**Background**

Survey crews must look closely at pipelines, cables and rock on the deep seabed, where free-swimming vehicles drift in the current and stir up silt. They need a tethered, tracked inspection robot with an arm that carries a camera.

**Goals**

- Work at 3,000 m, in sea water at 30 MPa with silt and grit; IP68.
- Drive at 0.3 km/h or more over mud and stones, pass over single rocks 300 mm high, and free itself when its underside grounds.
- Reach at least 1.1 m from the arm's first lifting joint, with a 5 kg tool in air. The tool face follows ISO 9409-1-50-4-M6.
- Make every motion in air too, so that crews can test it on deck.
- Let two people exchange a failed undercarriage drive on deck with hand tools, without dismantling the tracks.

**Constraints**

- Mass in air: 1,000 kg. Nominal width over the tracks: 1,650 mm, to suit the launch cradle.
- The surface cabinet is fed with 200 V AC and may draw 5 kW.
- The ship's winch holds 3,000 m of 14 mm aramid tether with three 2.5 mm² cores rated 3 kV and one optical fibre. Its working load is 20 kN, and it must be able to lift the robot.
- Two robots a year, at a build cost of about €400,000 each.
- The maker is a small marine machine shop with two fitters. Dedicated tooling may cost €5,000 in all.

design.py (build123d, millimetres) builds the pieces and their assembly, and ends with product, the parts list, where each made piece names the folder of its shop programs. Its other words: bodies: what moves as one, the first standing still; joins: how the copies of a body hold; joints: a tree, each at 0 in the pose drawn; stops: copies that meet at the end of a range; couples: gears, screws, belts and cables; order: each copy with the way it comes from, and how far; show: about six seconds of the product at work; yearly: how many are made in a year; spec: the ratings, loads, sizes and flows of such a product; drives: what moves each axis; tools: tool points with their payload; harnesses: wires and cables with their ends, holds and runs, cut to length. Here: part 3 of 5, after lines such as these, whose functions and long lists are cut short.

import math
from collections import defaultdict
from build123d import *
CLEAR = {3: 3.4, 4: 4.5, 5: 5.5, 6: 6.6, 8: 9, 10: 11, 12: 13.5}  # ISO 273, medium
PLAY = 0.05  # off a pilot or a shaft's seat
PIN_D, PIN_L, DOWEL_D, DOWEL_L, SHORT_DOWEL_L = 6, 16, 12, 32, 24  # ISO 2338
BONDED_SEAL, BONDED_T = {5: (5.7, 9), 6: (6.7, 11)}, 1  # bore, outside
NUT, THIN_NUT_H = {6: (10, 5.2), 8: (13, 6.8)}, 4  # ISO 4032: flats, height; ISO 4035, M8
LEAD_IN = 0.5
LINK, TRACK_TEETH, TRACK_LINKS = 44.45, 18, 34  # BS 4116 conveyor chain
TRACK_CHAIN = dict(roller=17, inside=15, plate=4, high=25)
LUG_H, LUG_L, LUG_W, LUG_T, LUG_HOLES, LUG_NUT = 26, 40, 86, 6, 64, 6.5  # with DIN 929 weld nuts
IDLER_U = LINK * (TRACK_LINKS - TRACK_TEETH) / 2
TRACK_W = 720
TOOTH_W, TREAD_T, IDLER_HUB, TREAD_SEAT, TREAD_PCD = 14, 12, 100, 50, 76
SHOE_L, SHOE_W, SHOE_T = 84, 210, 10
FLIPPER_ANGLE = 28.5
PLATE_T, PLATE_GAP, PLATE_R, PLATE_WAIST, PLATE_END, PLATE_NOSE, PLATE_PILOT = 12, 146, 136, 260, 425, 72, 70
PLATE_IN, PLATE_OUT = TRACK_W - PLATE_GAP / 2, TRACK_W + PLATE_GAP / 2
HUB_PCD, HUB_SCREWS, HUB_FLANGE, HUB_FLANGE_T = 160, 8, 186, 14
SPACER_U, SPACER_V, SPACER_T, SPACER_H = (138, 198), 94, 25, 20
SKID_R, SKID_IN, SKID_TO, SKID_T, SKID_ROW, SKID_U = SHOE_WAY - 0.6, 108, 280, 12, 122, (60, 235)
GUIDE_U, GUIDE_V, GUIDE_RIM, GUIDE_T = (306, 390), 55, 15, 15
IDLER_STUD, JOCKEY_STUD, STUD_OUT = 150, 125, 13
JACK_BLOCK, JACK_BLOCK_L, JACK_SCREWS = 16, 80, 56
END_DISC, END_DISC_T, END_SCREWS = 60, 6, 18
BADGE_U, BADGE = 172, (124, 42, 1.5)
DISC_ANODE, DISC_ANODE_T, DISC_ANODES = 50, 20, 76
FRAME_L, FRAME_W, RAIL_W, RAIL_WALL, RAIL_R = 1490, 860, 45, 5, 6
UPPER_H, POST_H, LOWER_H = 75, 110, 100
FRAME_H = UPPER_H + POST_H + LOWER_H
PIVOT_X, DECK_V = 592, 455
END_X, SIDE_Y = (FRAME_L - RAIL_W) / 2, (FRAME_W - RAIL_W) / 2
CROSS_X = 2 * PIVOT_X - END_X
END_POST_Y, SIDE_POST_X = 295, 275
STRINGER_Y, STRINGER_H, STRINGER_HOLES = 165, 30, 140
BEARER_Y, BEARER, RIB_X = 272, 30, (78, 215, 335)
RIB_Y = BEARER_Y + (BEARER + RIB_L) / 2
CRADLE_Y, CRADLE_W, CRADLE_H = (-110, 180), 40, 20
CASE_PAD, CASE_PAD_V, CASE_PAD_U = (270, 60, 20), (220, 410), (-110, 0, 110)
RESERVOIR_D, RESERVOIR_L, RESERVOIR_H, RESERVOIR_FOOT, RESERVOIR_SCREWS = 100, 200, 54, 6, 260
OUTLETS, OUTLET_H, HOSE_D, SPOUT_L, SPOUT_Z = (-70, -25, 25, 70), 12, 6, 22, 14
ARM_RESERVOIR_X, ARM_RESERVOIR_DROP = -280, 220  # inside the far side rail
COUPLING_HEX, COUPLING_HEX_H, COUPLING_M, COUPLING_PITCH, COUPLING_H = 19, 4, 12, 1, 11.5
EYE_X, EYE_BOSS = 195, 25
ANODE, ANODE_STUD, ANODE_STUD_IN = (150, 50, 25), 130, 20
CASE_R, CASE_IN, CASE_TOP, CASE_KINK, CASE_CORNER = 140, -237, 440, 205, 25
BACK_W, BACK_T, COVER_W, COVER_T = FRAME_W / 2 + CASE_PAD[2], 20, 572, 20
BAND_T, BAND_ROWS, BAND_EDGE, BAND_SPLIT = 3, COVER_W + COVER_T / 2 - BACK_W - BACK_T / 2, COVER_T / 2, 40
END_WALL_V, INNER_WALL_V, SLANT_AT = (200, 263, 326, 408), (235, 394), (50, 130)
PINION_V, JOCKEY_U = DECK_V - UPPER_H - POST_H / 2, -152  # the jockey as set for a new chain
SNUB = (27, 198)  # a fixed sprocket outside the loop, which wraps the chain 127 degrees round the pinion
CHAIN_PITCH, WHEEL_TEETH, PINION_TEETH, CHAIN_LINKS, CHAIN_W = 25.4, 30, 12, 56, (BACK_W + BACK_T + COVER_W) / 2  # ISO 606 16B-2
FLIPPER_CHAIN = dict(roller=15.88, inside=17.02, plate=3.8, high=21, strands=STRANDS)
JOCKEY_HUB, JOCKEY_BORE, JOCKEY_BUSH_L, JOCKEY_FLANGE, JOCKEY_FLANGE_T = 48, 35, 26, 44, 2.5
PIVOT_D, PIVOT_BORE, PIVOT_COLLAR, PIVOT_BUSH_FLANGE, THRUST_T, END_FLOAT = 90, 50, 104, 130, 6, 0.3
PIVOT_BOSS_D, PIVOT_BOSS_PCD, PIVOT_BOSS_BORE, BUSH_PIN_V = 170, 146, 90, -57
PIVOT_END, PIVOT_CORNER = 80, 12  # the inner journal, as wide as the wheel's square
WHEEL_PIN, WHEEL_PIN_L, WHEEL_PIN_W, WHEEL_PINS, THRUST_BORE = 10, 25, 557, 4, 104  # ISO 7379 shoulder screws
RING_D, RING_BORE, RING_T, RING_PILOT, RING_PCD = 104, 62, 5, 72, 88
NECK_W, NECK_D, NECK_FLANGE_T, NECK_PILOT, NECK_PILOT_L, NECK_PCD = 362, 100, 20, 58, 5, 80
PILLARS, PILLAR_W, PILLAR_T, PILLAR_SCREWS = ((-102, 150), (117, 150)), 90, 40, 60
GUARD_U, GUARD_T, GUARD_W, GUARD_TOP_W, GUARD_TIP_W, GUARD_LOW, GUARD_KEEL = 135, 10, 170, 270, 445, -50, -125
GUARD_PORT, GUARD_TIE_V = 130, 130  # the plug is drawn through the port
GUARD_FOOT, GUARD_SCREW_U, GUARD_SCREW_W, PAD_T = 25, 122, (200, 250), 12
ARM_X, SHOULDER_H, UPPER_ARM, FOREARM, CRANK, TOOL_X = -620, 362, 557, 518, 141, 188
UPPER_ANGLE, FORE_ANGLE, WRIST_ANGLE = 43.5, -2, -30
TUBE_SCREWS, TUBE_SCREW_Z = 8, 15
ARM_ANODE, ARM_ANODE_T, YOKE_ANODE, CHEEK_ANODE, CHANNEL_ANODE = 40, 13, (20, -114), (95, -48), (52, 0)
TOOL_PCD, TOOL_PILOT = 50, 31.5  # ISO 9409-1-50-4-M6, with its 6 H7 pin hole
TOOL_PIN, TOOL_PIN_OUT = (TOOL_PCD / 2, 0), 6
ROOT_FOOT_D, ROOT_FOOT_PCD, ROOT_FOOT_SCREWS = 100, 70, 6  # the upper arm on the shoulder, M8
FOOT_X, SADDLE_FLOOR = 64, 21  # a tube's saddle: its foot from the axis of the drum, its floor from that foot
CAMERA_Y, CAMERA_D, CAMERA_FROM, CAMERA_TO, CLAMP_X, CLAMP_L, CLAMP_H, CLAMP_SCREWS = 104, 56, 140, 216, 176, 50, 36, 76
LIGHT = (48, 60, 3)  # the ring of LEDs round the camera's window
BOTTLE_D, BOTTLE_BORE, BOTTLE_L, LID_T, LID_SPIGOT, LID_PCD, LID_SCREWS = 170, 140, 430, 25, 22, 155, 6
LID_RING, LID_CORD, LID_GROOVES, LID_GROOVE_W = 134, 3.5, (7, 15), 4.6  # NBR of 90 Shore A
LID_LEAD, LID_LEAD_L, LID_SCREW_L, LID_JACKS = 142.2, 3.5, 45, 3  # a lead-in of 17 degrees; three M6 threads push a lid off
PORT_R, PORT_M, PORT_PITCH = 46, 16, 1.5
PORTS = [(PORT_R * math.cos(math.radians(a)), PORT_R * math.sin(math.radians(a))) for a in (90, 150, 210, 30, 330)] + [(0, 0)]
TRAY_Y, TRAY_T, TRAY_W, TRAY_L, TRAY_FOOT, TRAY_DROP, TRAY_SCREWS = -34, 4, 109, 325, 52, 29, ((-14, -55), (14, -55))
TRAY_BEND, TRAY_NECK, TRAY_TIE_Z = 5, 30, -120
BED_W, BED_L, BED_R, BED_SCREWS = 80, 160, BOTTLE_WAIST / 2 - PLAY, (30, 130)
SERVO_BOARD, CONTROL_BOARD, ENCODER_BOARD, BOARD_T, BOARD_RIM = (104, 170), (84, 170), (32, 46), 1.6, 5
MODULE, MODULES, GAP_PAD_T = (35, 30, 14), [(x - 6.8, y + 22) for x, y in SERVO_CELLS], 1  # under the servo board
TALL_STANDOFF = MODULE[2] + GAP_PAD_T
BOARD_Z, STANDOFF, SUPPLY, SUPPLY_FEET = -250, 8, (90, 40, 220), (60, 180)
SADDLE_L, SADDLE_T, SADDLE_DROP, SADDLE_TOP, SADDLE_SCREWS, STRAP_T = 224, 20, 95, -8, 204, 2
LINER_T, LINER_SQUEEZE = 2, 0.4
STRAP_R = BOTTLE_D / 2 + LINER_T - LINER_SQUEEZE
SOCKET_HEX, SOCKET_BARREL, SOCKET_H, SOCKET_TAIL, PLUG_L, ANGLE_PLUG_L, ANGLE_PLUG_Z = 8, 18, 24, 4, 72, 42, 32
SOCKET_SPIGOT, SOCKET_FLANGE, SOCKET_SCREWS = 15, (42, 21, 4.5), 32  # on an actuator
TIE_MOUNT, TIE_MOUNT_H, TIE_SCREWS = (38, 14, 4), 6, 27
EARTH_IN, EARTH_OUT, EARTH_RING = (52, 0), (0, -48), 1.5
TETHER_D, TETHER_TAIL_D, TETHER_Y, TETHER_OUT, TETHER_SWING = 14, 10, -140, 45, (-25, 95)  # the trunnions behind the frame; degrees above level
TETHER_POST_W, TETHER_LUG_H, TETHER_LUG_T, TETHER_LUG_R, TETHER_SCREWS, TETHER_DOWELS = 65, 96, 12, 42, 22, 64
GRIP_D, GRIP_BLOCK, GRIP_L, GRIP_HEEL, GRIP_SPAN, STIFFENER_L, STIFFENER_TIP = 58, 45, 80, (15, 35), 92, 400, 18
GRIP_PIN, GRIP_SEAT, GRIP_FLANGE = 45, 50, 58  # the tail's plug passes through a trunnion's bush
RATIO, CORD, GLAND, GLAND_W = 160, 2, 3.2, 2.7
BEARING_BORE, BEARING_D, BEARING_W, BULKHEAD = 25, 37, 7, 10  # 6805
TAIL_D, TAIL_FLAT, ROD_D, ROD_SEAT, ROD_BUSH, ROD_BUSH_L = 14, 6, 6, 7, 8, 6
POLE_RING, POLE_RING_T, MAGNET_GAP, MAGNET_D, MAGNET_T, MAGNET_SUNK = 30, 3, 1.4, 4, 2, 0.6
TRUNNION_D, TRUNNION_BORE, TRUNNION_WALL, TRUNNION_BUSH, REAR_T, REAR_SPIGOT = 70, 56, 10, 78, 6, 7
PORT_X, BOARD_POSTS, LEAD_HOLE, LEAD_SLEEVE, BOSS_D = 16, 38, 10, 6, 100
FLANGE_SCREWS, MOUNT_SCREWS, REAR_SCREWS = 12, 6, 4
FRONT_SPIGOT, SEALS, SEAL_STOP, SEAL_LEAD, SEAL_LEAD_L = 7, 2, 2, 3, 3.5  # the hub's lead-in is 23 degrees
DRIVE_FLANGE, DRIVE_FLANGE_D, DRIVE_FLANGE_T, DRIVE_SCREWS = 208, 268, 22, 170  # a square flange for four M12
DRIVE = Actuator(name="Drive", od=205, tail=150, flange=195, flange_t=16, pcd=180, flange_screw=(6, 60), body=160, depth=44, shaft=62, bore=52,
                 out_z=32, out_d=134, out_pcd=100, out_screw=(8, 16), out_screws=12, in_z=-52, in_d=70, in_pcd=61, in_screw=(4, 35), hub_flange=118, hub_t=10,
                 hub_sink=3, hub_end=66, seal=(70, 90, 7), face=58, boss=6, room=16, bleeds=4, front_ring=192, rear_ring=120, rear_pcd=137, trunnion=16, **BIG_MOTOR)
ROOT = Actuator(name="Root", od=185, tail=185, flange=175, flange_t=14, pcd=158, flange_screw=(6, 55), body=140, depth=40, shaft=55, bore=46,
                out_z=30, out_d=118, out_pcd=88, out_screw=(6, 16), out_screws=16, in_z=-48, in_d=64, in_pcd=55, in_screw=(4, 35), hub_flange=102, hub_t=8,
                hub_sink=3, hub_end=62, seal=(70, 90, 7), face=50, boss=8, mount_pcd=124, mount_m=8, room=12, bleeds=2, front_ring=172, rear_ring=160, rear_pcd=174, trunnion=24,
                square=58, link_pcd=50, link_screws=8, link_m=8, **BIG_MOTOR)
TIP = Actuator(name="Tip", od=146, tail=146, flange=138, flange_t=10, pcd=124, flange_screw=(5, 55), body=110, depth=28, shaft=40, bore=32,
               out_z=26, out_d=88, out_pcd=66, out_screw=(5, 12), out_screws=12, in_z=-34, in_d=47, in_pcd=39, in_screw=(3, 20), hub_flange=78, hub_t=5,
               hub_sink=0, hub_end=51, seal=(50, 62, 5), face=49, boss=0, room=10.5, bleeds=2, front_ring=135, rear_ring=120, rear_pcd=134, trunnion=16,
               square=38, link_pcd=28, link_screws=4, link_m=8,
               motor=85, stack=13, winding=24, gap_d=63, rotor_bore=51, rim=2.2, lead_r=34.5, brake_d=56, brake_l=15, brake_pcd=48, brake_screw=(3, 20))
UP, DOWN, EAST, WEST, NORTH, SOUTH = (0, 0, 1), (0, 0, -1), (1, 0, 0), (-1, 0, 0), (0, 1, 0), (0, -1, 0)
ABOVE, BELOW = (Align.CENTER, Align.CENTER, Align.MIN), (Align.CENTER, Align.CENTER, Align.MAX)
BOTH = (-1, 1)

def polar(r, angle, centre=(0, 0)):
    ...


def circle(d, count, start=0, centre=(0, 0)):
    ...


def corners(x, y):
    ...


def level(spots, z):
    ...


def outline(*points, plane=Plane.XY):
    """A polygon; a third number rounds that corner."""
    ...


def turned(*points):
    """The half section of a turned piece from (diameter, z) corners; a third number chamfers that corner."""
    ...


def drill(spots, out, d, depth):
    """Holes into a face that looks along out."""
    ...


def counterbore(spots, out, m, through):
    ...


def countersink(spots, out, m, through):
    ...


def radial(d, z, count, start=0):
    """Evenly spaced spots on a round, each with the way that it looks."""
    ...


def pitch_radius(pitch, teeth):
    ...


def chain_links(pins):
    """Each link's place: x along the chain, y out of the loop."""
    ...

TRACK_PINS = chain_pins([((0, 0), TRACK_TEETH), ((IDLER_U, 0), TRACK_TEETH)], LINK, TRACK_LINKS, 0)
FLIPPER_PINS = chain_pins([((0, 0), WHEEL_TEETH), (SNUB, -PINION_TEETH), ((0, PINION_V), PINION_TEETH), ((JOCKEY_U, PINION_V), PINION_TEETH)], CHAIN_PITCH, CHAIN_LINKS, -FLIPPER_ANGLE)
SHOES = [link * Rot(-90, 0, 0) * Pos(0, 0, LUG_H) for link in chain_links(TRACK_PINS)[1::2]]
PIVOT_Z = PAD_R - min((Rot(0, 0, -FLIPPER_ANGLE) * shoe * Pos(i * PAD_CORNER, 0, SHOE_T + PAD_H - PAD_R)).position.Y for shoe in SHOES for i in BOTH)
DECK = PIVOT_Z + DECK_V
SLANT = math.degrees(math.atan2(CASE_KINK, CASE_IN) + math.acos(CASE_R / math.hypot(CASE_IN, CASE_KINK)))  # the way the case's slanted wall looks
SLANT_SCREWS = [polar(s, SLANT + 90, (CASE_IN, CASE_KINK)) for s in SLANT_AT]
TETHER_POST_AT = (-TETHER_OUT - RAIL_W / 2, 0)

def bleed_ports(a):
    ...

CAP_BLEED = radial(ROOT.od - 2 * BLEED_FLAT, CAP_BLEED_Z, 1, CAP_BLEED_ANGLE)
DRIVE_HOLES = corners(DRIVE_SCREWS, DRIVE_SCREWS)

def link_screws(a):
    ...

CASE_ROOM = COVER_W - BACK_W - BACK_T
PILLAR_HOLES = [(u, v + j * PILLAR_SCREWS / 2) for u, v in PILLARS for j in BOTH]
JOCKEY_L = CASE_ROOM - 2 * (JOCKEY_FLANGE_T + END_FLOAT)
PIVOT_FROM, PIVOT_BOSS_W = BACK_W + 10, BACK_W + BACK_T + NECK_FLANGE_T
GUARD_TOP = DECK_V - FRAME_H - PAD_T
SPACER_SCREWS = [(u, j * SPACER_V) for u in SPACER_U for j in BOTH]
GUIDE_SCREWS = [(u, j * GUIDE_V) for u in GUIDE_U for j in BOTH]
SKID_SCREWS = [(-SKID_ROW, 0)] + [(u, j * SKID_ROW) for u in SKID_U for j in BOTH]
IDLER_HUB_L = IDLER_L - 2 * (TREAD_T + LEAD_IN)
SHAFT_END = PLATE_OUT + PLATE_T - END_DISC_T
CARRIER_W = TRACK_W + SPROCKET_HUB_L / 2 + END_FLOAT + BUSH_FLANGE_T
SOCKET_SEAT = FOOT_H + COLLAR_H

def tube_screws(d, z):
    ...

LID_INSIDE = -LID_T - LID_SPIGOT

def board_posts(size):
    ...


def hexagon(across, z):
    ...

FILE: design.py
def make_stator(a):
    """Stack and potted windings from z = 0 down; the sleeve round its leads reaches through the bulkhead."""
    overhang, coil = (a.winding - a.stack) / 2, a.motor - 2 * a.rim - 2
    with BuildPart() as stator:
        revolve(turned((a.gap_d + 2, 0, 1), (coil, 0, 1), (coil, -overhang), (a.motor, -overhang), (a.motor, overhang - a.winding, LEAD_IN), (coil, overhang - a.winding), (coil, -a.winding, 1),
                       (a.gap_d + 2, -a.winding, 1), (a.gap_d + 2, overhang - a.winding), (a.gap_d, overhang - a.winding), (a.gap_d, -overhang), (a.gap_d + 2, -overhang)), Axis.Z)
        with Locations((-a.lead_r, 0, 2 - a.winding)):
            Cylinder(3.5, BULKHEAD + 3.5 + LEAD_SLEEVE, align=BELOW)
    return stator.part


def make_brake_body(a):
    """Flange, armature and coil; it is screwed on at z = 0."""
    with BuildPart() as body:
        revolve(turned((21, 0), (a.brake_d, 0), (a.brake_d, a.brake_l, 1), (21, a.brake_l), (21, 6.1), (a.brake_pcd - 7, 6.1), (a.brake_pcd - 7, 2.9), (21, 2.9)), Axis.Z)
        drill(level(circle(a.brake_pcd, 3), a.brake_l), UP, CLEAR[a.brake_screw[0]], a.brake_l)
        drill(level(circle(BOARD_POSTS, 2, 90), a.brake_l), UP, 3, 7)
    return body.part


def make_brake_disc(a):
    with BuildPart() as disc:
        revolve(turned((0, 1), (20, 1), (20, 3), (a.brake_pcd - 8, 3), (a.brake_pcd - 8, 6), (20, 6), (20, 12), (0, 12)), Axis.Z)
        with BuildSketch():
            Circle(TAIL_D / 2)
            with Locations((TAIL_FLAT + PLAY + TAIL_D / 2, 0)):
                Rectangle(TAIL_D, TAIL_D, mode=Mode.SUBTRACT)
        extrude(amount=12, mode=Mode.SUBTRACT)
    return disc.part


def make_compensator():
    """It lies along x over its foot, with an outlet in each end and a row of them toward +y."""
    with BuildPart() as can:
        Box(RESERVOIR_SCREWS + GUARD_FOOT, GUARD_FOOT, RESERVOIR_FOOT, align=ABOVE)
        with Locations(Plane((0, 0, RESERVOIR_H), z_dir=EAST)):
            Cylinder(RESERVOIR_D / 2, RESERVOIR_L)
            Cylinder(HOSE_D, RESERVOIR_L + 2 * OUTLET_H)
        with Locations(*[Plane((x, 0, RESERVOIR_H), z_dir=NORTH) for x in OUTLETS]):
            Cylinder(HOSE_D, RESERVOIR_D / 2 + OUTLET_H, align=ABOVE)
        drill(level(circle(RESERVOIR_SCREWS, 2), RESERVOIR_FOOT), UP, CLEAR[8], RESERVOIR_FOOT)
    return can.part


def make_oil_coupling():
    """Its valve, which isn't drawn, stays shut until the hose's elbow is screwed on."""
    with BuildPart() as nipple:
        Cylinder(PORT_M / 2, TRUNNION_WALL, align=BELOW)
        extrude(hexagon(COUPLING_HEX, 0), COUPLING_HEX_H, UP)
        Cylinder(COUPLING_M / 2, COUPLING_H, align=ABOVE)
        drill([(0, 0, COUPLING_H)], UP, 6, COUPLING_H + TRUNNION_WALL)
    return nipple.part


def make_hose_elbow():
    with BuildPart() as elbow:
        revolve(turned((COUPLING_M, COUPLING_HEX_H), (20, COUPLING_HEX_H), (20, SPOUT_Z + 10), (0, SPOUT_Z + 10), (0, COUPLING_H), (COUPLING_M, COUPLING_H)), Axis.Z)
        with Locations(Plane((SPOUT_L, 0, SPOUT_Z), z_dir=EAST)):
            Cylinder(5.5, SPOUT_L - 7, align=BELOW)
        drill([(0, 0, COUPLING_H)], DOWN, 6, SPOUT_Z + 3 - COUPLING_H)
        drill([(SPOUT_L, 0, SPOUT_Z)], EAST, 4, SPOUT_L)
        extrude(hexagon(6, SPOUT_Z + 10), 4, DOWN, mode=Mode.SUBTRACT)
    return elbow.part


def make_socket(across=22, barrel=SOCKET_BARREL):
    with BuildPart() as socket:
        Cylinder(PORT_M / 2, -LID_INSIDE, align=BELOW)
        Cylinder(PORT_M / 2 - PORT_PITCH, SOCKET_TAIL - LID_INSIDE, align=BELOW)
        extrude(hexagon(across, 0), SOCKET_HEX, UP)
        Cylinder(barrel / 2, SOCKET_H, align=ABOVE)
    return socket.part


def make_actuator_socket():
    """Its flange sets the key, and so the way that the angled plug points."""
    with BuildPart() as socket:
        with BuildSketch():
            SlotOverall(*SOCKET_FLANGE[:2], rotation=90)
        extrude(amount=SOCKET_FLANGE[2])
        Cylinder(SOCKET_SPIGOT / 2 - PLAY, TRUNNION_WALL, align=BELOW)
        Cylinder(SOCKET_SPIGOT / 2 - 1, TRUNNION_WALL + SOCKET_TAIL, align=BELOW)
        Cylinder(SOCKET_BARREL / 2 + 1, SOCKET_HEX, align=ABOVE)
        Cylinder(SOCKET_BARREL / 2, SOCKET_H, align=ABOVE)
        drill(level(circle(SOCKET_SCREWS, 2, 90), SOCKET_FLANGE[2]), UP, CLEAR[4], SOCKET_FLANGE[2])
    return socket.part


def make_relief_valve():
    with BuildPart() as valve:
        revolve(turned((0, -PORT_M), (PORT_M, -PORT_M, 1), (PORT_M, 0), (SOCKET_BARREL, 0), (SOCKET_BARREL, SOCKET_HEX + 5, 1), (0, SOCKET_HEX + 5)), Axis.Z)
        extrude(hexagon(22, 0), SOCKET_HEX, UP)
    return valve.part


def make_strap_liner():
    """The strap squeezes it onto the bottle; it also keeps the stainless steel off the aluminium."""
    with BuildPart() as liner:
        revolve(turned(*[(2 * (STRAP_R - t), z * SADDLE_T / 2) for t, z in ((0, -1), (0, 1), (LINER_T, 1), (LINER_T, -1))]), Axis.Z, 180)
    return liner.part


def make_tie_mount(round_d=0):
    """The cable lies along x on its bridge, between its two screws. Its foot is flat, or hollowed for a round face of that diameter."""
    (length, width, foot), low = TIE_MOUNT, -1 if round_d else 0
    with BuildPart() as mount:
        extrude(outline((-length / 2, low), (length / 2, low), (length / 2, foot), (8, foot), (7, TIE_MOUNT_H), (-7, TIE_MOUNT_H), (-8, foot), (-length / 2, foot), plane=Plane.XZ), width / 2, both=True)
        extrude(outline((-5, 1.5), (5, 1.5), (5, 3.5), (-5, 3.5), plane=Plane.XZ), width, both=True, mode=Mode.SUBTRACT)
        countersink(level(circle(TIE_SCREWS, 2), foot), UP, 4, foot - low)
        if round_d:
            drill([(length, 0, -round_d / 2)], EAST, round_d, 2 * length)
    return mount.part


def make_tether_grip():
    """It is potted onto the tether's aramid braid and swings into the line of the pull, between two heels. Cores and fibre go on as an unarmoured
    tail through one trunnion, so that the swing only twists them."""
    low, high = ([tuple(Vector(-TETHER_OUT, side * y).rotate(Axis.Z, -angle))[:2] for y in GRIP_HEEL] for side, angle in zip(BOTH, TETHER_SWING))
    half = GRIP_D / 2 + 1
    with BuildPart() as grip:
        extrude(outline(*low, (half / 2, -half), (GRIP_BLOCK, -half), (GRIP_BLOCK, half), *high[::-1], (-half, half / 2)), TETHER_POST_W / 2 - JOCKEY_FLANGE_T - END_FLOAT, both=True)
        Cylinder((GRIP_PIN - PLAY) / 2, GRIP_SPAN)
        with Locations(Plane.YZ):
            Cylinder(GRIP_D / 2, GRIP_L, align=ABOVE)
    return grip.part


def make_bend_stiffener():
    """Moulded onto the tether. It keeps the bend wider than 140 under 3 kN square from the side."""
    with BuildPart() as cone:
        Cone(GRIP_D / 2, STIFFENER_TIP / 2, STIFFENER_L, align=ABOVE)
    return cone.part


def make_straight_plug(sleeve=32, barrel=SOCKET_BARREL):
    with BuildPart() as plug:
        revolve(turned((barrel, SOCKET_HEX + 1), (sleeve, SOCKET_HEX + 1, 1), (sleeve, 42, 1.5), (barrel + 2, 42), (sleeve / 2, PLUG_L), (0, PLUG_L), (0, SOCKET_H), (barrel, SOCKET_H)), Axis.Z)
    return plug.part


def make_angle_plug():
    with BuildPart() as plug:
        revolve(turned((0, SOCKET_HEX + 1), (26, SOCKET_HEX + 1), (26, ANGLE_PLUG_Z + 11, 2), (0, ANGLE_PLUG_Z + 11)), Axis.Z)
        with Locations(Plane((0, 0, ANGLE_PLUG_Z), z_dir=EAST)):
            Cylinder(8, ANGLE_PLUG_L, align=ABOVE)
        drill([(0, 0, 0)], DOWN, SOCKET_BARREL, SOCKET_H)
    return plug.part


def chain(pins, pitch, roller, inside, plate, high, strands=(0,)):
    links = chain_links(pins)
    with BuildPart() as loop:
        for z in strands:
            with Locations((0, 0, z)), Locations(*pins):
                Cylinder(roller / 2, inside)
            for j in BOTH:
                for layer in (0, 1):
                    with BuildSketch(Plane.XY.offset(z + j * (inside / 2 + layer * plate))):
                        with Locations(*links[layer::2]):
                            SlotCenterToCenter(pitch, high - 3 * layer)
                    extrude(amount=j * plate)
    return loop.part


def make_flipper_chain():
    return chain(FLIPPER_PINS, CHAIN_PITCH, **FLIPPER_CHAIN)

def make_track_chain():
    t, side = LUG_T, TRACK_CHAIN["inside"] / 2 + 2 * TRACK_CHAIN["plate"]
    with BuildPart() as lugs:
        for j in BOTH:
            extrude(outline((j * side, -LUG_H), (j * side, 0), (j * LUG_W / 2, 0), (j * LUG_W / 2, -t), (j * (side + t), -t), (j * (side + t), -LUG_H), plane=Plane.YZ), LUG_L / 2, both=True)
        with Locations(*circle(LUG_HOLES, 2, 90)):
            Cylinder(7.5, LUG_T + LUG_NUT, align=BELOW)
        drill(level(circle(LUG_HOLES, 2, 90), 0), UP, CLEAR[8], LUG_T)
        drill(level(circle(LUG_HOLES, 2, 90), -LUG_T), UP, 8, LUG_NUT)
    with BuildPart() as loop:
        add(chain(TRACK_PINS, LINK, **TRACK_CHAIN))
        with Locations(*SHOES):
            add(lugs.part)
    return loop.part


def make_lifting_eye():
    with BuildPart() as eye:
        revolve(turned((0, 0.5), (35, 0.5), (35, 5), (28, 12), (0, 12)), Axis.Z)
        with Locations(Plane((0, 0, 33), z_dir=NORTH)):
            Torus(24.5, 7)
        drill([(0, 0, 22)], UP, 19.4, 22)
        drill([(0, 0, 22)], UP, 25, 11)
    return eye.part


def make_eye_bolt():
    with BuildPart() as bolt:
        revolve(turned((0, -27), (16, -27), (16, 0), (19, 0), (19, 11.2), (24, 11.2), (24, 19, 1), (0, 19)), Axis.Z)
        extrude(hexagon(10, 19), 6, DOWN, mode=Mode.SUBTRACT)
    return bolt.part


def make_disc_anode(d, thick):
    with BuildPart() as disc:
        revolve(turned((0, 0), (d, 0), (d, thick, 3), (0, thick)), Axis.Z)
        counterbore([(0, 0, thick)], UP, 6, thick)
    return disc.part


def make_anode():
    with BuildPart() as block:
        Box(*ANODE, align=ABOVE)
        chamfer(block.edges().group_by(Axis.Z)[-1], 3)
        drill(level(circle(RIB_X[2] - RIB_X[1], 2), ANODE[2]), UP, 7, ANODE[2])
        drill([(0, 0, ANODE[2])], UP, 6, ANODE[2])
    return block.part


def make_power_supply():
    with BuildPart() as unit:
        Box(SUPPLY[0], SUPPLY[2], SUPPLY[1], align=ABOVE)
        drill(level(corners(*SUPPLY_FEET), 0), DOWN, 4, 10)
        drill(level(board_posts(CONTROL_BOARD), SUPPLY[1]), UP, 3, 7)
    return unit.part


def make_camera():
    length = CAMERA_TO - CAMERA_FROM
    with BuildPart() as camera:
        revolve(turned((0, -SOCKET_H + SOCKET_HEX), (SOCKET_BARREL, -SOCKET_H + SOCKET_HEX), (SOCKET_BARREL, 0), (CAMERA_D, 0, 2), (CAMERA_D, length - 13), (CAMERA_D + 10, length - 13),
                       (CAMERA_D + 10, length, 2), (LIGHT[1], length), (LIGHT[1], length - LIGHT[2]), (LIGHT[0], length - LIGHT[2]), (LIGHT[0], length),
                       (44, length), (44, length - 8), (0, length - 8)), Axis.Z)
    return camera.part


# ================================================================ how it goes together
PLACES, TIE_SEATS, BODIES = defaultdict(list), defaultdict(list), defaultdict(list, frame=[])
JOINS, ORDER, JOINTS, STOPS, COUPLES, DRIVES, FITTED = [], [], [], [], [], [], {}
FLIP = Rot(180, 0, 0)


def point(frame, spot=(0, 0, 0)):
    return [round(v, 3) for v in (frame * Pos(*spot)).position]


def way(frame, direction):
    return [round(v, 6) for v in (frame * Pos(*direction)).position - frame.position]


def facing(spot, out, x=None):
    return Location(Plane(spot, x_dir=x, z_dir=out))


def lift(z):
    return Pos(0, 0, z)


class Stage:
    """A sub-assembly. It places copies in its own frame, and notes their bodies, joins and order."""

    def __init__(self, name, frame, body, steps=None):
        self.name, self.frame, self.body, self.steps = name, frame, body, [] if steps is None else steps

    def seen_from(self, frame, body=None):
        return Stage(self.name, frame, body or self.body, self.steps)

    def copy(self, piece, place=Location(), body=None):
        PLACES[piece].append(self.frame * place)
        name = f"{piece}-{len(PLACES[piece])}"
        BODIES[body or self.body].append(name)
        return name

    def step(self, names, side=UP, travel=250, path=None, in_place=None):
        how = {"in_place": in_place} if in_place else {"path": [way(self.frame, move) for move in path]} if path else {"from": way(self.frame, side), "travel": travel}
        self.steps.append({"put": list(names), **(how if self.steps else {})})

    def put(self, piece, place=Location(), side=UP, travel=250, body=None, path=None, in_place=None, **joins):
        name = self.copy(piece, place, body)
        self.step([name], side, travel, path, in_place)
        for how, others in joins.items():
            JOINS.extend([name, other, how] for other in ([others] if isinstance(others, str) else others))
        return name

    def screws(self, piece, spots, out, body=None, travel=None):
        names = [self.copy(piece, facing(spot, out), body) for spot in spots]
        self.step(names, out, travel or int(piece.rpartition("x")[2]) + 5)
        return names

    def fit(self, group, side=UP, travel=250, path=None, in_place=None):
        ORDER.append({"group": group.name, "steps": group.steps})
        self.step(["@" + group.name], side, travel, path, in_place)


def tie(stage, on, frame, bundle, piece="Tie mount", body=None):
    """Screws a tie mount to the copy on, and gives the hold for a bundle of that diameter."""
    host, _, number = on.rpartition("-")
    seat, here = PLACES[host][int(number) - 1].inverse() * frame, stage.seen_from(frame, body)
    if point(seat) not in map(point, TIE_SEATS[host]):
        TIE_SEATS[host].append(seat)
    mount = here.put(piece, travel=30)
    here.screws("Sunk screw M4x10", level(circle(TIE_SCREWS, 2), TIE_MOUNT[2]), UP)
    return {"tie": mount, "at": point(frame, (0, 0, TIE_MOUNT_H + bundle / 2)), "along": way(frame, EAST)}


def hinge(name, on, frame, spot=(0, 0, 0), axis=UP, limits=None):
    JOINTS.append({"name": name, "type": "hinge", "on": on, "moves": name, "at": point(frame, spot), "axis": way(frame, axis), **({"range": list(limits)} if limits else {})})


def build_actuator(a, name, frame, fixed, turning, spin=0, sense=1):
    """One actuator, as a group. fixed carries its housing and turning its output, which stands at the angle spin."""
    size, motor, rotor, out = a.name, f"{a.motor}x{a.stack}", name + " rotor", Rot(0, 0, spin)
    gear = Stage(name + " gearing", frame, turning)
    shaft = gear.put(size + " rotor shaft", body=rotor)
    gear.put("Rod bush", lift(a.magnet_z + POLE_RING_T), DOWN, body=rotor, press=shaft)
    magnets = gear.put("Rotor " + motor, lift(a.stack_low), body=rotor, glue=shaft)
    wave, output = gear.copy(size + " reducer input", body=rotor), gear.copy(size + " reducer output", out)
    gear.step([gear.copy(size + " reducer case", body=fixed), wave, output])
    gear.screws("Cap screw M%dx%d" % a.in_screw, level(circle(a.in_pcd, 3), a.stack_low - 2), DOWN, rotor)
    hub = gear.put(size + " output hub", out)
    gear.screws("Cap screw M%dx%d" % a.out_screw, level(circle(a.out_pcd, a.out_screws, spin), a.out_z + a.hub_t - a.hub_sink), UP)
    rod = gear.put(size + " encoder rod", side=DOWN, glue=hub)
    seat = lift(a.wall_top - BEARING_W)
    inner = gear.copy("Bearing inner ring", seat, rotor)
    gear.step([gear.copy("Bearing outer ring", seat, fixed), inner], DOWN)
    JOINS.append([inner, shaft, "press"])

    unit = Stage(name + " actuator", frame, fixed)
    case = unit.put(size + " housing")
    stator = unit.put("Stator " + motor, lift(a.winding_top), glue=case)
    unit.fit(gear)
    front = Stage(name + " front cap", frame, fixed)
    cap = front.put(size + " front cap")
    for k in reversed(range(SEALS)):  # in tandem, with grease between them
        front.put("Shaft seal %dx%d" % a.seal[:2], lift(a.seal_z + k * a.seal[2]), DOWN, press=cap)
    front.put(f"O ring {a.front_ring}x{CORD}", lift(a.flange_t + 2 + GLAND_W / 2), DOWN)
    unit.fit(front)
    heads = a.face - a.flange_screw[0] - 0.5
    unit.screws(f"Bonded seal M{a.flange_screw[0]}", level(circle(a.pcd, FLANGE_SCREWS), heads - BONDED_T), UP, travel=20)
    unit.screws("Cap screw M%dx%d" % a.flange_screw, level(circle(a.pcd, FLANGE_SCREWS), heads), UP)
    brake = unit.copy(f"Brake {a.brake_d} body", lift(a.wall_low) * FLIP)
    unit.step([brake, unit.copy(f"Brake {a.brake_d} disc", lift(a.wall_low) * FLIP, rotor)], DOWN)
    unit.screws("Cap screw M%dx%d" % a.brake_screw, level(circle(a.brake_pcd, 3), a.brake_low), DOWN)
    unit.put("Ring magnet", lift(a.magnet_z), DOWN, body=rotor, glue=shaft)
    unit.put("Disc magnet", lift(a.magnet_z + MAGNET_SUNK), DOWN, body=turning, glue=rod)
    unit.screws("Standoff", level(circle(BOARD_POSTS, 2, 90), a.brake_low), DOWN, travel=40)
    card = unit.put("Encoder board", lift(a.board_z - BOARD_T), DOWN)
    last = unit.screws("Cap screw M3x6", level(circle(BOARD_POSTS, 2, 90), a.board_z - BOARD_T), DOWN)

    back = Stage(name + " rear cap", frame, fixed)
    back.put(size + " rear cap")
    back.put(f"O ring {a.rear_ring}x{CORD}", lift(a.end + 2 + GLAND_W / 2))
    port = Pos(PORT_X, 0, a.port_z) * FLIP
    socket = back.put("Actuator socket", port, DOWN)
    back.screws("Cap screw M4x10", level(circle(SOCKET_SCREWS, 2, 90, (PORT_X, 0)), a.port_z - SOCKET_FLANGE[2]), DOWN)
    back.put("Oil coupling", Pos(-PORT_X, 0, a.port_z) * FLIP, DOWN, 30)
    unit.fit(back, DOWN)
    unit.screws("Sunk screw M4x16", level(circle(a.rear_pcd, REAR_SCREWS, 45), a.rear), DOWN)
    for spot, side in bleed_ports(a) + (CAP_BLEED if a is ROOT else []):
        bleed = unit.seen_from(frame * facing(spot, side))
        bleed.put("Bonded seal M6", travel=15)
        bleed.put("Bleed screw M6x10", lift(BONDED_T), travel=15)
    FITTED[name] = dict(size=a, frame=frame, case=case, stator=stator, rotor=magnets, brake=brake, board=card, socket=socket, port=frame * port, body=fixed, wired_after=last[-1])
    hinge(rotor, fixed, frame, (0, 0, a.wall_top - BEARING_W / 2))
    COUPLES.append({"follows": rotor, "drive": turning, "ratio": -RATIO * sense, "between": [wave, output], "unit": True})
    return unit


def drive(name, rated, peak, speed, **more):
    DRIVES.append({"joint": name, "by": [FITTED[name]["stator"], FITTED[name]["rotor"]], "rated": rated, "peak": peak, "speed": speed, "brake": True, **more})


def compensator_seat(i):
    """At the end i for its four drives, or at 0 for the arm's."""
    if not i:
        return facing((ARM_RESERVOIR_X, SIDE_Y - RAIL_W / 2 - PAD_T, DECK - ARM_RESERVOIR_DROP), SOUTH, EAST)
    return facing((i * (END_X - RAIL_W / 2 - PAD_T), 0, DECK - FRAME_H + LOWER_H / 2), (-i, 0, 0), (0, -i, 0))


TETHER = facing((FRAME_L / 2 + TETHER_OUT, TETHER_Y, DECK - UPPER_H - POST_H / 2), SOUTH, EAST)


def build_frame(main):
    """The weldment, from the lower tier up. Its pieces are kept in FITTED by their sides."""
    low, high = DECK - FRAME_H + LOWER_H / 2, DECK - UPPER_H / 2

    def tier(name, z, under):
        sides = {}
        sides[-1] = main.put(name + " side rail", Pos(0, -SIDE_Y, z) * Rot(0, 0, 180), weld=under[0, -1])
        ends = {i: main.put(name + " end rail", Pos(i * END_X, 0, z) * Rot(0, 0, -90 * i), weld=[sides[-1], *under[i, 0]]) for i in BOTH}
        sides[1] = main.put(name + " side rail", Pos(0, SIDE_Y, z), weld=[*ends.values(), *under[0, 1]])
        crosses = {i: main.put(name + " cross member", Pos(i * CROSS_X, 0, z) * Rot(0, 0, -90 * i), weld=list(sides.values())) for i in BOTH}
        return sides, ends, crosses

    posts, post_z = defaultdict(list), DECK - UPPER_H - POST_H / 2
    low_sides, low_ends, low_crosses = tier("Lower", low, posts)
    for y in CRADLE_Y:
        main.put("Cradle bar", Pos(0, y, DECK - FRAME_H + CRADLE_H / 2 + RAIL_R), weld=list(low_crosses.values()))
    for i in BOTH:
        main.put("Compensator pad", compensator_seat(i) * lift(-PAD_T / 2), weld=low_ends[i])
        for j in BOTH:
            for k, tube in zip(BOTH, (low_crosses[i], low_ends[i])):
                main.put("Guard pad", facing((i * (PIVOT_X + k * GUARD_SCREW_U), j * sum(GUARD_SCREW_W) / 2, DECK - FRAME_H - PAD_T / 2), DOWN, NORTH), DOWN, weld=tube)
            posts[i, 0].append(main.put("Post", facing((i * END_X, j * END_POST_Y, post_z), (0, j, 0), UP), weld=low_ends[i]))
            posts[0, j].append(main.put("Post", facing((i * SIDE_POST_X, j * SIDE_Y, post_z), (i, 0, 0), UP), weld=low_sides[j]))
    main.put("Compensator pad", compensator_seat(0) * lift(-PAD_T / 2), SOUTH, weld=low_sides[1])
    anchor = main.put("Tether post", TETHER * Pos(*TETHER_POST_AT), weld=low_ends[1])
    posts[1, 0].append(anchor)
    sides, ends, crosses = tier("Upper", high, posts)
    for j in BOTH:
        bearer = main.put("Deck bearer", Pos(0, j * BEARER_Y, DECK - BEARER / 2), weld=list(crosses.values()))
        for i in BOTH:
            main.put("Stringer", Pos(i * PIVOT_X, j * STRINGER_Y, DECK - STRINGER_H / 2), weld=[ends[i], crosses[i]])
            main.put("Eye boss", Pos(i * EYE_X, j * SIDE_Y, DECK), weld=sides[j])
            for x in RIB_X:
                main.put("Deck rib", Pos(i * x, j * RIB_Y, DECK - BEARER / 2) * Rot(0, 0, 90), weld=[bearer, sides[j]])
            for v, tube in zip(CASE_PAD_V, (low_sides[j], sides[j])):
                main.put("Case pad", Pos(i * PIVOT_X, j * (BACK_W - CASE_PAD[2] / 2), PIVOT_Z + v) * Rot(90, 0, 0), (0, j, 0), weld=tube)
    FITTED["frame"] = dict(posts=posts, anchor=anchor, low_sides=low_sides, front=low_ends[-1], low_crosses=low_crosses, crosses=crosses, steps=len(main.steps))


def fit_jacks(stage, face, v, rows, out, stud):
    """Two blocks on the plates' edges at u = face. Nuts on two studs pull an axle toward them, and thin nuts lock these."""
    side = (out, 0, 0)

    def over_blocks(height, across=(0,)):
        return [(face + out * (JACK_BLOCK + height), v + dv, w) for dv in across for w in rows]

    for w in rows:
        stage.put("Jack block", Pos(face + out * JACK_BLOCK / 2, v, w), side, 20)
    stage.screws("Cap screw M6x30", over_blocks(0, [j * JACK_SCREWS / 2 for j in BOTH]), side)
    stage.screws(f"Jack stud M8x{stud}", over_blocks(STUD_OUT), side)
    stage.screws("Jack nut", over_blocks(0), side, travel=20)
    stage.screws("Lock nut", over_blocks(NUT[8][1]), side, travel=20)


def build_corner(main, corner, i, j):
    """The chain case at the end i and side j, with its two actuators. Seen from outside, hand is 1 where the vehicle's end lies to the right."""
    frame, hand = facing((i * PIVOT_X, 0, PIVOT_Z), (0, j, 0), (-j, 0, 0)), -i * j
    flipper, track, pinion = (f"{corner} {part}" for part in ("flipper", "track", "pinion"))
    case, inside = main.seen_from(frame), BACK_W + BACK_T

    def handed(w, thick=0):
        return lift(w) if hand > 0 else lift(w + thick) * Rot(0, 180, 0)

    def spots(points, w):
        return [(hand * u, v, w) for u, v in points]

    def mirrored(angle):
        return angle if hand > 0 else 180 - angle

    def in_mesh(u, v, wrapped):
        """The angle of a small sprocket that has a roller in its first gap; the chain lies on it toward the angle wrapped."""
        pin = min(FLIPPER_PINS, key=lambda p: math.dist((p.X, p.Y), polar(pitch_radius(CHAIN_PITCH, PINION_TEETH), wrapped, (u, v))))
        return mirrored(math.degrees(math.atan2(pin.Y - v, pin.X - u)))

    swing, spin = mirrored(-FLIPPER_ANGLE), in_mesh(0, PINION_V, 30)
    back = Stage(corner + " case back", frame, "frame")
    plate = back.put("Case back", handed(BACK_W, BACK_T))
    back.put("Snub axle", Pos(*spots([SNUB], inside)[0]), press=plate)
    back.put("Neck bush", Pos(0, PINION_V, inside) * FLIP, press=plate)
    for k, spot in enumerate(spots(PILLARS, CHAIN_W), 1):
        block = Stage(f"{corner} pillar {k}", frame * Pos(*spot), "frame")
        pillar = block.put("Case pillar", facing((0, 0, 0), WEST, UP))
        for side in BOTH:
            block.put("Case dowel", lift((side * CASE_ROOM - DOWEL_L) / 2), (0, 0, side), 40, press=pillar)
        back.fit(block)
    back.screws("Cap screw M10x35", spots(PILLAR_HOLES, BACK_W), DOWN)
    case.fit(back, travel=350)
    case.screws("Cap screw M12x35", [(u, v, inside) for u in CASE_PAD_U for v in CASE_PAD_V], UP)

    axis = Pos(0, PINION_V, 0)
    case.put("Motor neck", axis * lift(NECK_W), path=[(0, 0, -80), (0, -700, 0)])
    case.screws("Cap screw M10x35", level(circle(NECK_PCD, MOUNT_SCREWS, 0, (0, PINION_V)), inside), UP)
    bearing = Stage(corner + " pivot boss", frame, "frame")
    boss = bearing.put("Pivot boss", lift(inside))
    bearing.put("Pin", Pos(0, BUSH_PIN_V, PIVOT_BOSS_W + 3 - PIN_L), press=boss)
    bearing.put("Inner pivot bush", lift(PIVOT_BOSS_W) * Rot(0, 180, 0), press=boss)
    case.fit(bearing)
    case.screws("Cap screw M10x25", level(circle(PIVOT_BOSS_PCD, MOUNT_SCREWS), PIVOT_BOSS_W - 10.5), UP)
    spindle = Stage(corner + " pinion shaft", frame * axis * Rot(0, 0, spin), pinion)
    spindle.put("Pinion shaft")
    small = spindle.put("Flipper pinion", lift(CHAIN_W))
    case.fit(spindle)
    case.put("Jockey axle", Pos(hand * JOCKEY_U, PINION_V, CHAIN_W))
    runners = {}
    for name, (u, v), wrapped in ((corner + " jockey", (JOCKEY_U, PINION_V), 140), (corner + " snub", SNUB, 185)):
        runner = Stage(name, frame * Pos(hand * u, v, CHAIN_W) * Rot(0, 0, in_mesh(u, v, wrapped)), name)
        runners[name] = runner.put("Jockey sprocket")
        runner.put("Jockey bush", lift(-JOCKEY_L / 2), DOWN, press=runners[name])
        runner.put("Jockey bush", lift(JOCKEY_L / 2) * FLIP, press=runners[name])
        case.fit(runner)
        hinge(name, "frame", runner.frame)

    front = Stage(corner + " case cover", frame, "frame")
    cover = front.put("Case cover", handed(COVER_W, COVER_T))
    front.put("Pin", Pos(0, BUSH_PIN_V, COVER_W - THRUST_T + 2), DOWN, press=cover)
    front.put("Outer pivot bush", lift(COVER_W), DOWN, press=cover)
    pivot = front.seen_from(frame * Rot(0, 0, swing), flipper)
    hollow = pivot.put("Flipper shaft")
    pivot.put("Inner shaft bush", lift(PLATE_IN - 2) * FLIP, press=hollow)
    large = pivot.put("Flipper wheel", lift(CHAIN_W), DOWN)
    for spot, out in radial(PIVOT_END - 2 * PLAY + 2 * WHEEL_PIN_L, WHEEL_PIN_W, WHEEL_PINS):
        pivot.screws("Wheel screw", [spot], out, travel=45)
    case.fit(front)
    case.screws("Black screw M10x35", spots(PILLAR_HOLES, COVER_W + COVER_T), UP)
    cap = Stage(corner + " bearing ring", frame * axis, "frame")
    ring = cap.put("Bearing ring", lift(COVER_W + COVER_T))
    cap.put("Pinion bush", lift(COVER_W), DOWN, press=ring)
    case.fit(cap)
    case.screws("Sunk screw M6x16", level(circle(RING_PCD, 4, 45, (0, PINION_V)), COVER_W + COVER_T + RING_T), UP)
    # The chain is fed round the sprockets open, and joined in the plates' windows with the jockey slack.
    # It pulls 9.5 kN at the rated torque and 18.1 at the peak, of the 21 that it allows.
    loop = case.put("Flipper chain", handed(CHAIN_W), in_place="wound")

    rows = BACK_W + BACK_T / 2, COVER_W + COVER_T / 2
    fit_jacks(case, hand * CASE_IN, PINION_V, rows, -hand, JOCKEY_STUD)
    case.put("Case pan", handed(sum(rows) / 2), SOUTH, 400)
    case.put("Case hood", handed(sum(rows) / 2), NORTH, 450)
    case.screws("Button screw M6x12", [s for w in rows for s in spots([(CASE_R + BAND_T, v) for v in (BAND_SPLIT / 2, *END_WALL_V)], w)], (hand, 0, 0))
    case.screws("Button screw M6x12", [s for w in rows for s in spots([(CASE_IN - BAND_T, v) for v in INNER_WALL_V], w)], (-hand, 0, 0))
    case.screws("Button screw M6x12", [s for w in rows for s in spots([polar(BAND_T, SLANT, p) for p in SLANT_SCREWS], w)], (*polar(1, mirrored(SLANT)), 0))

    hinge(flipper, "frame", frame, (0, 0, COVER_W))
    build_track(main.seen_from(frame * Rot(0, 0, swing), flipper), corner, hand)

    # Both actuators are lifted in from below and slid onto their splines, and come off the same way with case and track untouched.
    for name, place, face, turning, clocked, angle in ((flipper, axis, NECK_W, pinion, mirrored(180), spin), (track, Location(), BACK_W, track, 90, swing)):
        seat = case.seen_from(frame * place * lift(face))
        seat.fit(build_actuator(DRIVE, name, seat.frame * lift(-DRIVE.face) * Rot(0, 0, clocked), "frame", turning, angle - clocked), path=[(0, 0, -30), (0, -700, 0)])
        seat.step([seat.copy("Cap screw M12x40", facing(spot, DOWN)) for spot in level(DRIVE_HOLES, -DRIVE_FLANGE_T)], path=[(0, 0, -140), (0, -700, 0)])

    guard = Stage(corner + " guard", frame, "frame")
    end = guard.put("Guard end", lift(GUARD_W))
    for k in BOTH:
        side = guard.put("Guard cheek", facing((k * (GUARD_U + GUARD_T / 2) + GUARD_T / 2, 0, 0), WEST, UP), (k, 0, 0), weld=end)
        guard.put("Guard foot", Pos(k * (GUARD_U - GUARD_FOOT / 2), GUARD_TOP - GUARD_T / 2, sum(GUARD_SCREW_W) / 2) * Rot(0, 90 - 90 * k, 0), NORTH, weld=[side, end])
    FITTED[track]["tie"] = tie(guard, end, frame * facing((0, GUARD_TIE_V, GUARD_W + GUARD_T), UP, NORTH), 14)
    case.fit(guard, path=[(0, 0, -30), (0, -400, 0)])
    case.screws("Cap screw M8x20", [(k * GUARD_SCREW_U, GUARD_TOP - GUARD_T, w) for k in BOTH for w in GUARD_SCREW_W], SOUTH)

    hinge(pinion, "frame", frame, (0, PINION_V, COVER_W))
    COUPLES.insert(0, {"follows": pinion, "drive": flipper, "ratio": WHEEL_TEETH / PINION_TEETH, "between": [small, large], "belt": loop})
    COUPLES.extend({"follows": name, "drive": flipper, "ratio": sense * WHEEL_TEETH / PINION_TEETH, "between": [wheel, large], "belt": loop, "crossed": sense < 0}
                   for (name, wheel), sense in zip(runners.items(), (1, -1)))
    drive(flipper, 1150, 2200, 10)  # the motor gives 4.3 x 160 x 2.5 x 0.68; rising from flat in air takes 1000
    drive(track, 400, 880, 44, **{"with": flipper})


def fit_disc_anodes(stage, w):
    """The bushes insulate a flipper, so it has anodes of its own on its spacers."""
    for j in BOTH:
        for piece, height in (("Disc anode", 0), ("Cap screw M6x25", DISC_ANODE_T - 6.5)):
            stage.put(piece, facing((SPACER_U[0], j * (SPACER_V - SPACER_H / 2 - height), w), (0, -j, 0)), path=[(0, -j * 35, 0), (0, 0, 250)])


def build_track(unit, corner, hand):
    frame, flipper, track, idler = unit.frame, unit.body, corner + " track", corner + " idler"
    inner_face, outer_face = PLATE_IN - PLATE_T, PLATE_OUT + PLATE_T
    inner = Stage(corner + " inner plate", frame, flipper)
    inner.put("Track plate", lift(inner_face))
    inner.put("Idler guide", lift(PLATE_IN))
    inner.screws("Button screw M10x25", level(GUIDE_SCREWS, inner_face), DOWN)
    inner.step([inner.copy("Track spacer", facing(spot, WEST, UP)) for spot in level(SPACER_SCREWS, TRACK_W)])
    inner.screws("Button screw M10x30", level(SPACER_SCREWS, inner_face), DOWN)
    inner.put("Track skid", lift(PLATE_IN))
    inner.screws("Shoulder screw", level(SKID_SCREWS, PLATE_IN + SKID_T), UP, travel=30)
    fit_disc_anodes(inner, TRACK_W - DISC_ANODES / 2)
    unit.fit(inner)
    unit.screws("Cap screw M10x25", level(circle(HUB_PCD, HUB_SCREWS), PLATE_IN), UP)
    spindle = Stage(corner + " track shaft", frame, track)
    spindle.put("Track shaft")
    driver = spindle.put("Track sprocket", lift(TRACK_W))
    unit.fit(spindle, travel=400)
    fit_disc_anodes(unit, TRACK_W + DISC_ANODES / 2)
    unit.put("Idler axle", Pos(IDLER_U, 0, TRACK_W))
    roller = Stage(idler, frame * Pos(IDLER_U, 0, TRACK_W), idler)
    wheel = roller.put("Idler")
    for k in BOTH:
        roller.put("Tread wheel", facing((0, 0, k * IDLER_HUB_L / 2), (0, 0, k), EAST), (0, 0, k))
        roller.screws("Sunk screw M6x25", level(circle(TREAD_PCD, 4, 45), k * (IDLER_HUB_L / 2 + TREAD_T)), (0, 0, k))
    unit.fit(roller)

    outer = Stage(corner + " outer plate", frame, flipper)
    plate = outer.put("Track plate", lift(PLATE_OUT))
    outer.put("Idler guide", lift(PLATE_OUT - GUIDE_T), DOWN)
    outer.screws("Button screw M10x25", level(GUIDE_SCREWS, outer_face), UP)
    outer.put("Track skid", facing((0, 0, PLATE_OUT), DOWN, EAST), DOWN)
    outer.screws("Shoulder screw", level(SKID_SCREWS, PLATE_OUT - SKID_T), DOWN, travel=30)
    carrier = outer.put("Bush carrier", side=DOWN)
    outer.screws("Button screw M10x25", level(circle(HUB_PCD, HUB_SCREWS), outer_face), UP)
    outer.put("Outer shaft bush", lift(CARRIER_W), DOWN, press=carrier)
    outer.put("Track badge", Pos(BADGE_U, 0, outer_face), glue=plate)
    unit.fit(outer)
    unit.screws("Button screw M10x30", level(SPACER_SCREWS, outer_face), UP)
    unit.put("Shaft end disc", lift(SHAFT_END), body=track)
    unit.screws("Button screw M6x16", [(0, k * END_SCREWS / 2, outer_face) for k in BOTH], UP, track)
    fit_jacks(unit, PLATE_END, 0, (PLATE_IN - PLATE_T / 2, PLATE_OUT + PLATE_T / 2), 1, IDLER_STUD)

    # The chain is laid round the wheels open, closed with its connecting link, and shod.
    belt = unit.seen_from(frame * lift(TRACK_W) * Rot(90 - 90 * hand, 0, 0))
    loop = belt.put("Track chain", in_place="wound")
    for k, place in enumerate(SHOES, 1):
        link, wells = belt.seen_from(belt.frame * place), level(circle(LUG_HOLES, 2, 90), SHOE_T)
        shod = Stage(f"{corner} shoe {k}", link.frame, flipper)
        shoe = shod.put("Track shoe")
        pad = shod.put("Track pad", lift(SHOE_T), travel=50, overmould=shoe)
        link.fit(shod, travel=50)
        link.screws("Sunk screw M8x25", wells, UP)
        JOINS.extend([bung, pad, "press"] for bung in link.screws("Pad bung", wells, UP, travel=30))
    hinge(track, flipper, frame, (0, 0, TRACK_W))
    hinge(idler, flipper, frame, (IDLER_U, 0, TRACK_W))
    COUPLES.append({"follows": idler, "drive": track, "between": [wheel, driver], "belt": loop})


def build_bottle(name, frame):
    """A dry bottle with six sockets; the power bottle holds the supply and the control board, the others a servo board."""
    unit = Stage(name + " bottle", frame, "frame")
    unit.put("Socket lid")
    for z in LID_GROOVES:
        unit.put("Lid O ring", lift(-LID_T - z), DOWN)
    sockets = [unit.copy("Tether socket" if use == "tether" else "Bottle socket", Pos(*port)) for use, port in zip(PORT_OF[name], PORTS)]
    unit.step(sockets, UP, 80)
    tray = unit.put("Bottle tray", facing((0, TRAY_Y, LID_INSIDE), NORTH, EAST), DOWN)
    unit.screws("Button screw M6x16", level(TRAY_SCREWS, LID_INSIDE - TRAY_T), DOWN)
    deck, size, floor, posts, supply, hold = unit.seen_from(frame * facing((0, TRAY_Y, BOARD_Z), NORTH, EAST)), SERVO_BOARD, 0, TALL_STANDOFF, None, None
    unit.put("Heat bed", facing((0, 0, BOARD_Z), NORTH, UP), SOUTH)
    deck.screws("Sunk screw M4x16", level(corners(*BED_SCREWS), 0), UP)
    if name == "power":
        supply, size, floor, posts = deck.put("Power supply"), CONTROL_BOARD, SUPPLY[1], STANDOFF
        deck.screws("Cap screw M4x12", level(corners(*SUPPLY_FEET), -TRAY_T), DOWN)
        FITTED["earth"] = unit.screws("Button screw M6x12", [(*EARTH_IN, LID_INSIDE - EARTH_RING)], DOWN) + unit.screws("Button screw M6x12", [(*EARTH_OUT, EARTH_RING)], UP)
    else:
        hold = tie(unit, tray, frame * facing((0, TRAY_Y, TRAY_TIE_Z), NORTH, DOWN), 9)
        for spot in MODULES:
            deck.put("Gap pad", Pos(*spot), travel=30, glue=tray)
    deck.screws("Standoff" if supply else "Tall standoff", level(board_posts(size), floor), UP, travel=40)
    card = deck.put("Control board" if supply else "Arm servo board" if name == "arm" else "Servo board", lift(floor + posts))
    last = deck.screws("Cap screw M3x6", level(board_posts(size), floor + posts + BOARD_T), UP)
    tube = unit.put("Bottle tube", side=DOWN, travel=400)
    unit.screws(f"Cap screw M5x{LID_SCREW_L}", level(circle(LID_PCD, LID_SCREWS), 0), UP)
    lid = Stage(name + " blind lid", frame * lift(-BOTTLE_L) * FLIP, "frame")
    lid.put("Blind lid")
    lid.put("Relief valve", travel=30)
    for z in LID_GROOVES:
        lid.put("Lid O ring", lift(-LID_T - z), DOWN)
    unit.fit(lid, DOWN)
    unit.screws(f"Cap screw M5x{LID_SCREW_L}", level(circle(LID_PCD, LID_SCREWS), -BOTTLE_L), DOWN)
    FITTED[name] = dict(frame=frame, tube=tube, sockets=sockets, board=card, supply=supply, hold=hold, wired_after=last[-1])
    return unit


def fit_bottle(main, name, x, y, z, saddles):
    cradle = main.seen_from(facing((x, y, z), SOUTH, EAST))
    cradle.step([cradle.copy("Bottle saddle", lift(y - at)) for at in saddles], NORTH, 300)
    cradle.fit(build_bottle(name, cradle.frame), path=[(0, 0, 15), (0, 300, 0)])
    for at in saddles:
        liner = cradle.put("Strap liner", lift(y - at), NORTH, 300, clamp=FITTED[name]["tube"])
        cradle.put("Bottle strap", lift(y - at), NORTH, 300, glue=liner)
    cradle.screws("Cap screw M6x100", [(k * SADDLE_SCREWS / 2, SADDLE_TOP + STRAP_T, y - at) for k in BOTH for at in saddles], NORTH)


def fit_arm_anode(stage, face, spot):
    """Bearings, seals and bushes insulate the arm's links from each other, so each has an anode of its own, on a bare spot."""
    seat = stage.seen_from(stage.frame * face * Pos(*spot))
    seat.put("Arm anode", travel=40)
    seat.put("Cap screw M6x16", lift(ARM_ANODE_T - 6.5), travel=30)

def build_link(name, frame, body, tube, d, root, end, joint, bend):
    """An arm tube between its two sockets, from the bridge at x = root to the actuator of the next joint at x = end.
    Both spigots are screwed; the root's, which bears most, is bonded with epoxy as well, and the saddle's comes out with its actuator."""
    link = Stage(name, frame, body)
    link.put("Shoulder bridge" if joint == "elbow" else "Cheek channel", facing((root, 0, 0), WEST, UP))
    tip = build_actuator(TIP, joint, frame * Pos(end, 0, TIP.middle) * Rot(0, 180, 0), body, joint, -bend, -1).seen_from(frame)
    foot = Stage(name + " foot", frame * facing((root, 0, 0), EAST, UP), body)
    socket = foot.put(tube + " socket")
    foot.put("Pin", Pos(*TOOL_PIN, -TOOL_PIN_OUT), DOWN, press=socket)
    link.fit(foot, EAST)
    screw, holes = ("Cap screw M8x30", circle(ROOT_FOOT_PCD, ROOT_FOOT_SCREWS, 30)) if joint == "elbow" else ("Cap screw M6x25", circle(TOOL_PCD, 4, 45))
    link.seen_from(foot.frame).screws(screw, level(holes, SOCKET_SEAT), UP, travel=80)
    tip.put("Short dowel", facing((end - (TIP.od - SHORT_DOWEL_L) / 2 - 1, 0, 0), WEST), WEST, 30, press=FITTED[joint]["case"])
    tip.put(tube + " saddle", facing((end - FOOT_X, 0, 0), WEST, UP), WEST)
    tip.screws("Cap screw M6x25", [(end - FOOT_X - SADDLE_FLOOR, y, z) for y, z in circle(TOOL_PCD, 4, 45)], WEST, travel=70)
    FITTED[name] = link.put(tube + " tube", facing((root + SOCKET_SEAT, 0, 0), EAST, UP), EAST, glue=socket)
    link.fit(tip, EAST)
    reach = SOCKET_SEAT + TUBE_SCREW_Z
    for (near, out), (far, _) in zip(tube_screws(d, reach), tube_screws(d, end - FOOT_X - root - reach)):
        link.seen_from(foot.frame).screws("Tube screw M6x12", [near, far], out)
    return link


def fit_cheeks(stage, joint, span, thick, screws, screw):
    """The far cheek of a joint, onto the actuator and the bridge, and the screws that hold the bridge between both cheeks."""
    far = Stage(joint.lower() + " far cheek", stage.frame, stage.body)
    plate = far.put(joint + " far cheek", lift(span / 2))
    far.put("Trunnion bush", lift(span / 2), DOWN, press=plate)
    stage.screws(screw, level(screws, -span / 2 - thick), DOWN)
    stage.fit(far)
    stage.screws(screw, level(screws, span / 2 + thick), UP)


def fit_near_cheek(stage, joint, a, span, thick):
    stage.put(joint + " near cheek", lift(-span / 2 - thick), DOWN)
    stage.screws("Cap screw M8x20" if a is ROOT else "Cap screw M8x16", level(link_screws(a), -span / 2 - thick), DOWN)


ARM = facing((ARM_X, 0, DECK), NORTH, WEST)
SHOULDER = ARM * Pos(0, SHOULDER_H, 0) * Rot(0, 0, UPPER_ANGLE)
ELBOW = SHOULDER * Pos(UPPER_ARM, 0, 0) * Rot(0, 0, FORE_ANGLE - UPPER_ANGLE)
WRIST = ELBOW * Pos(FOREARM, CRANK, 0) * Rot(0, 0, WRIST_ANGLE - FORE_ANGLE)
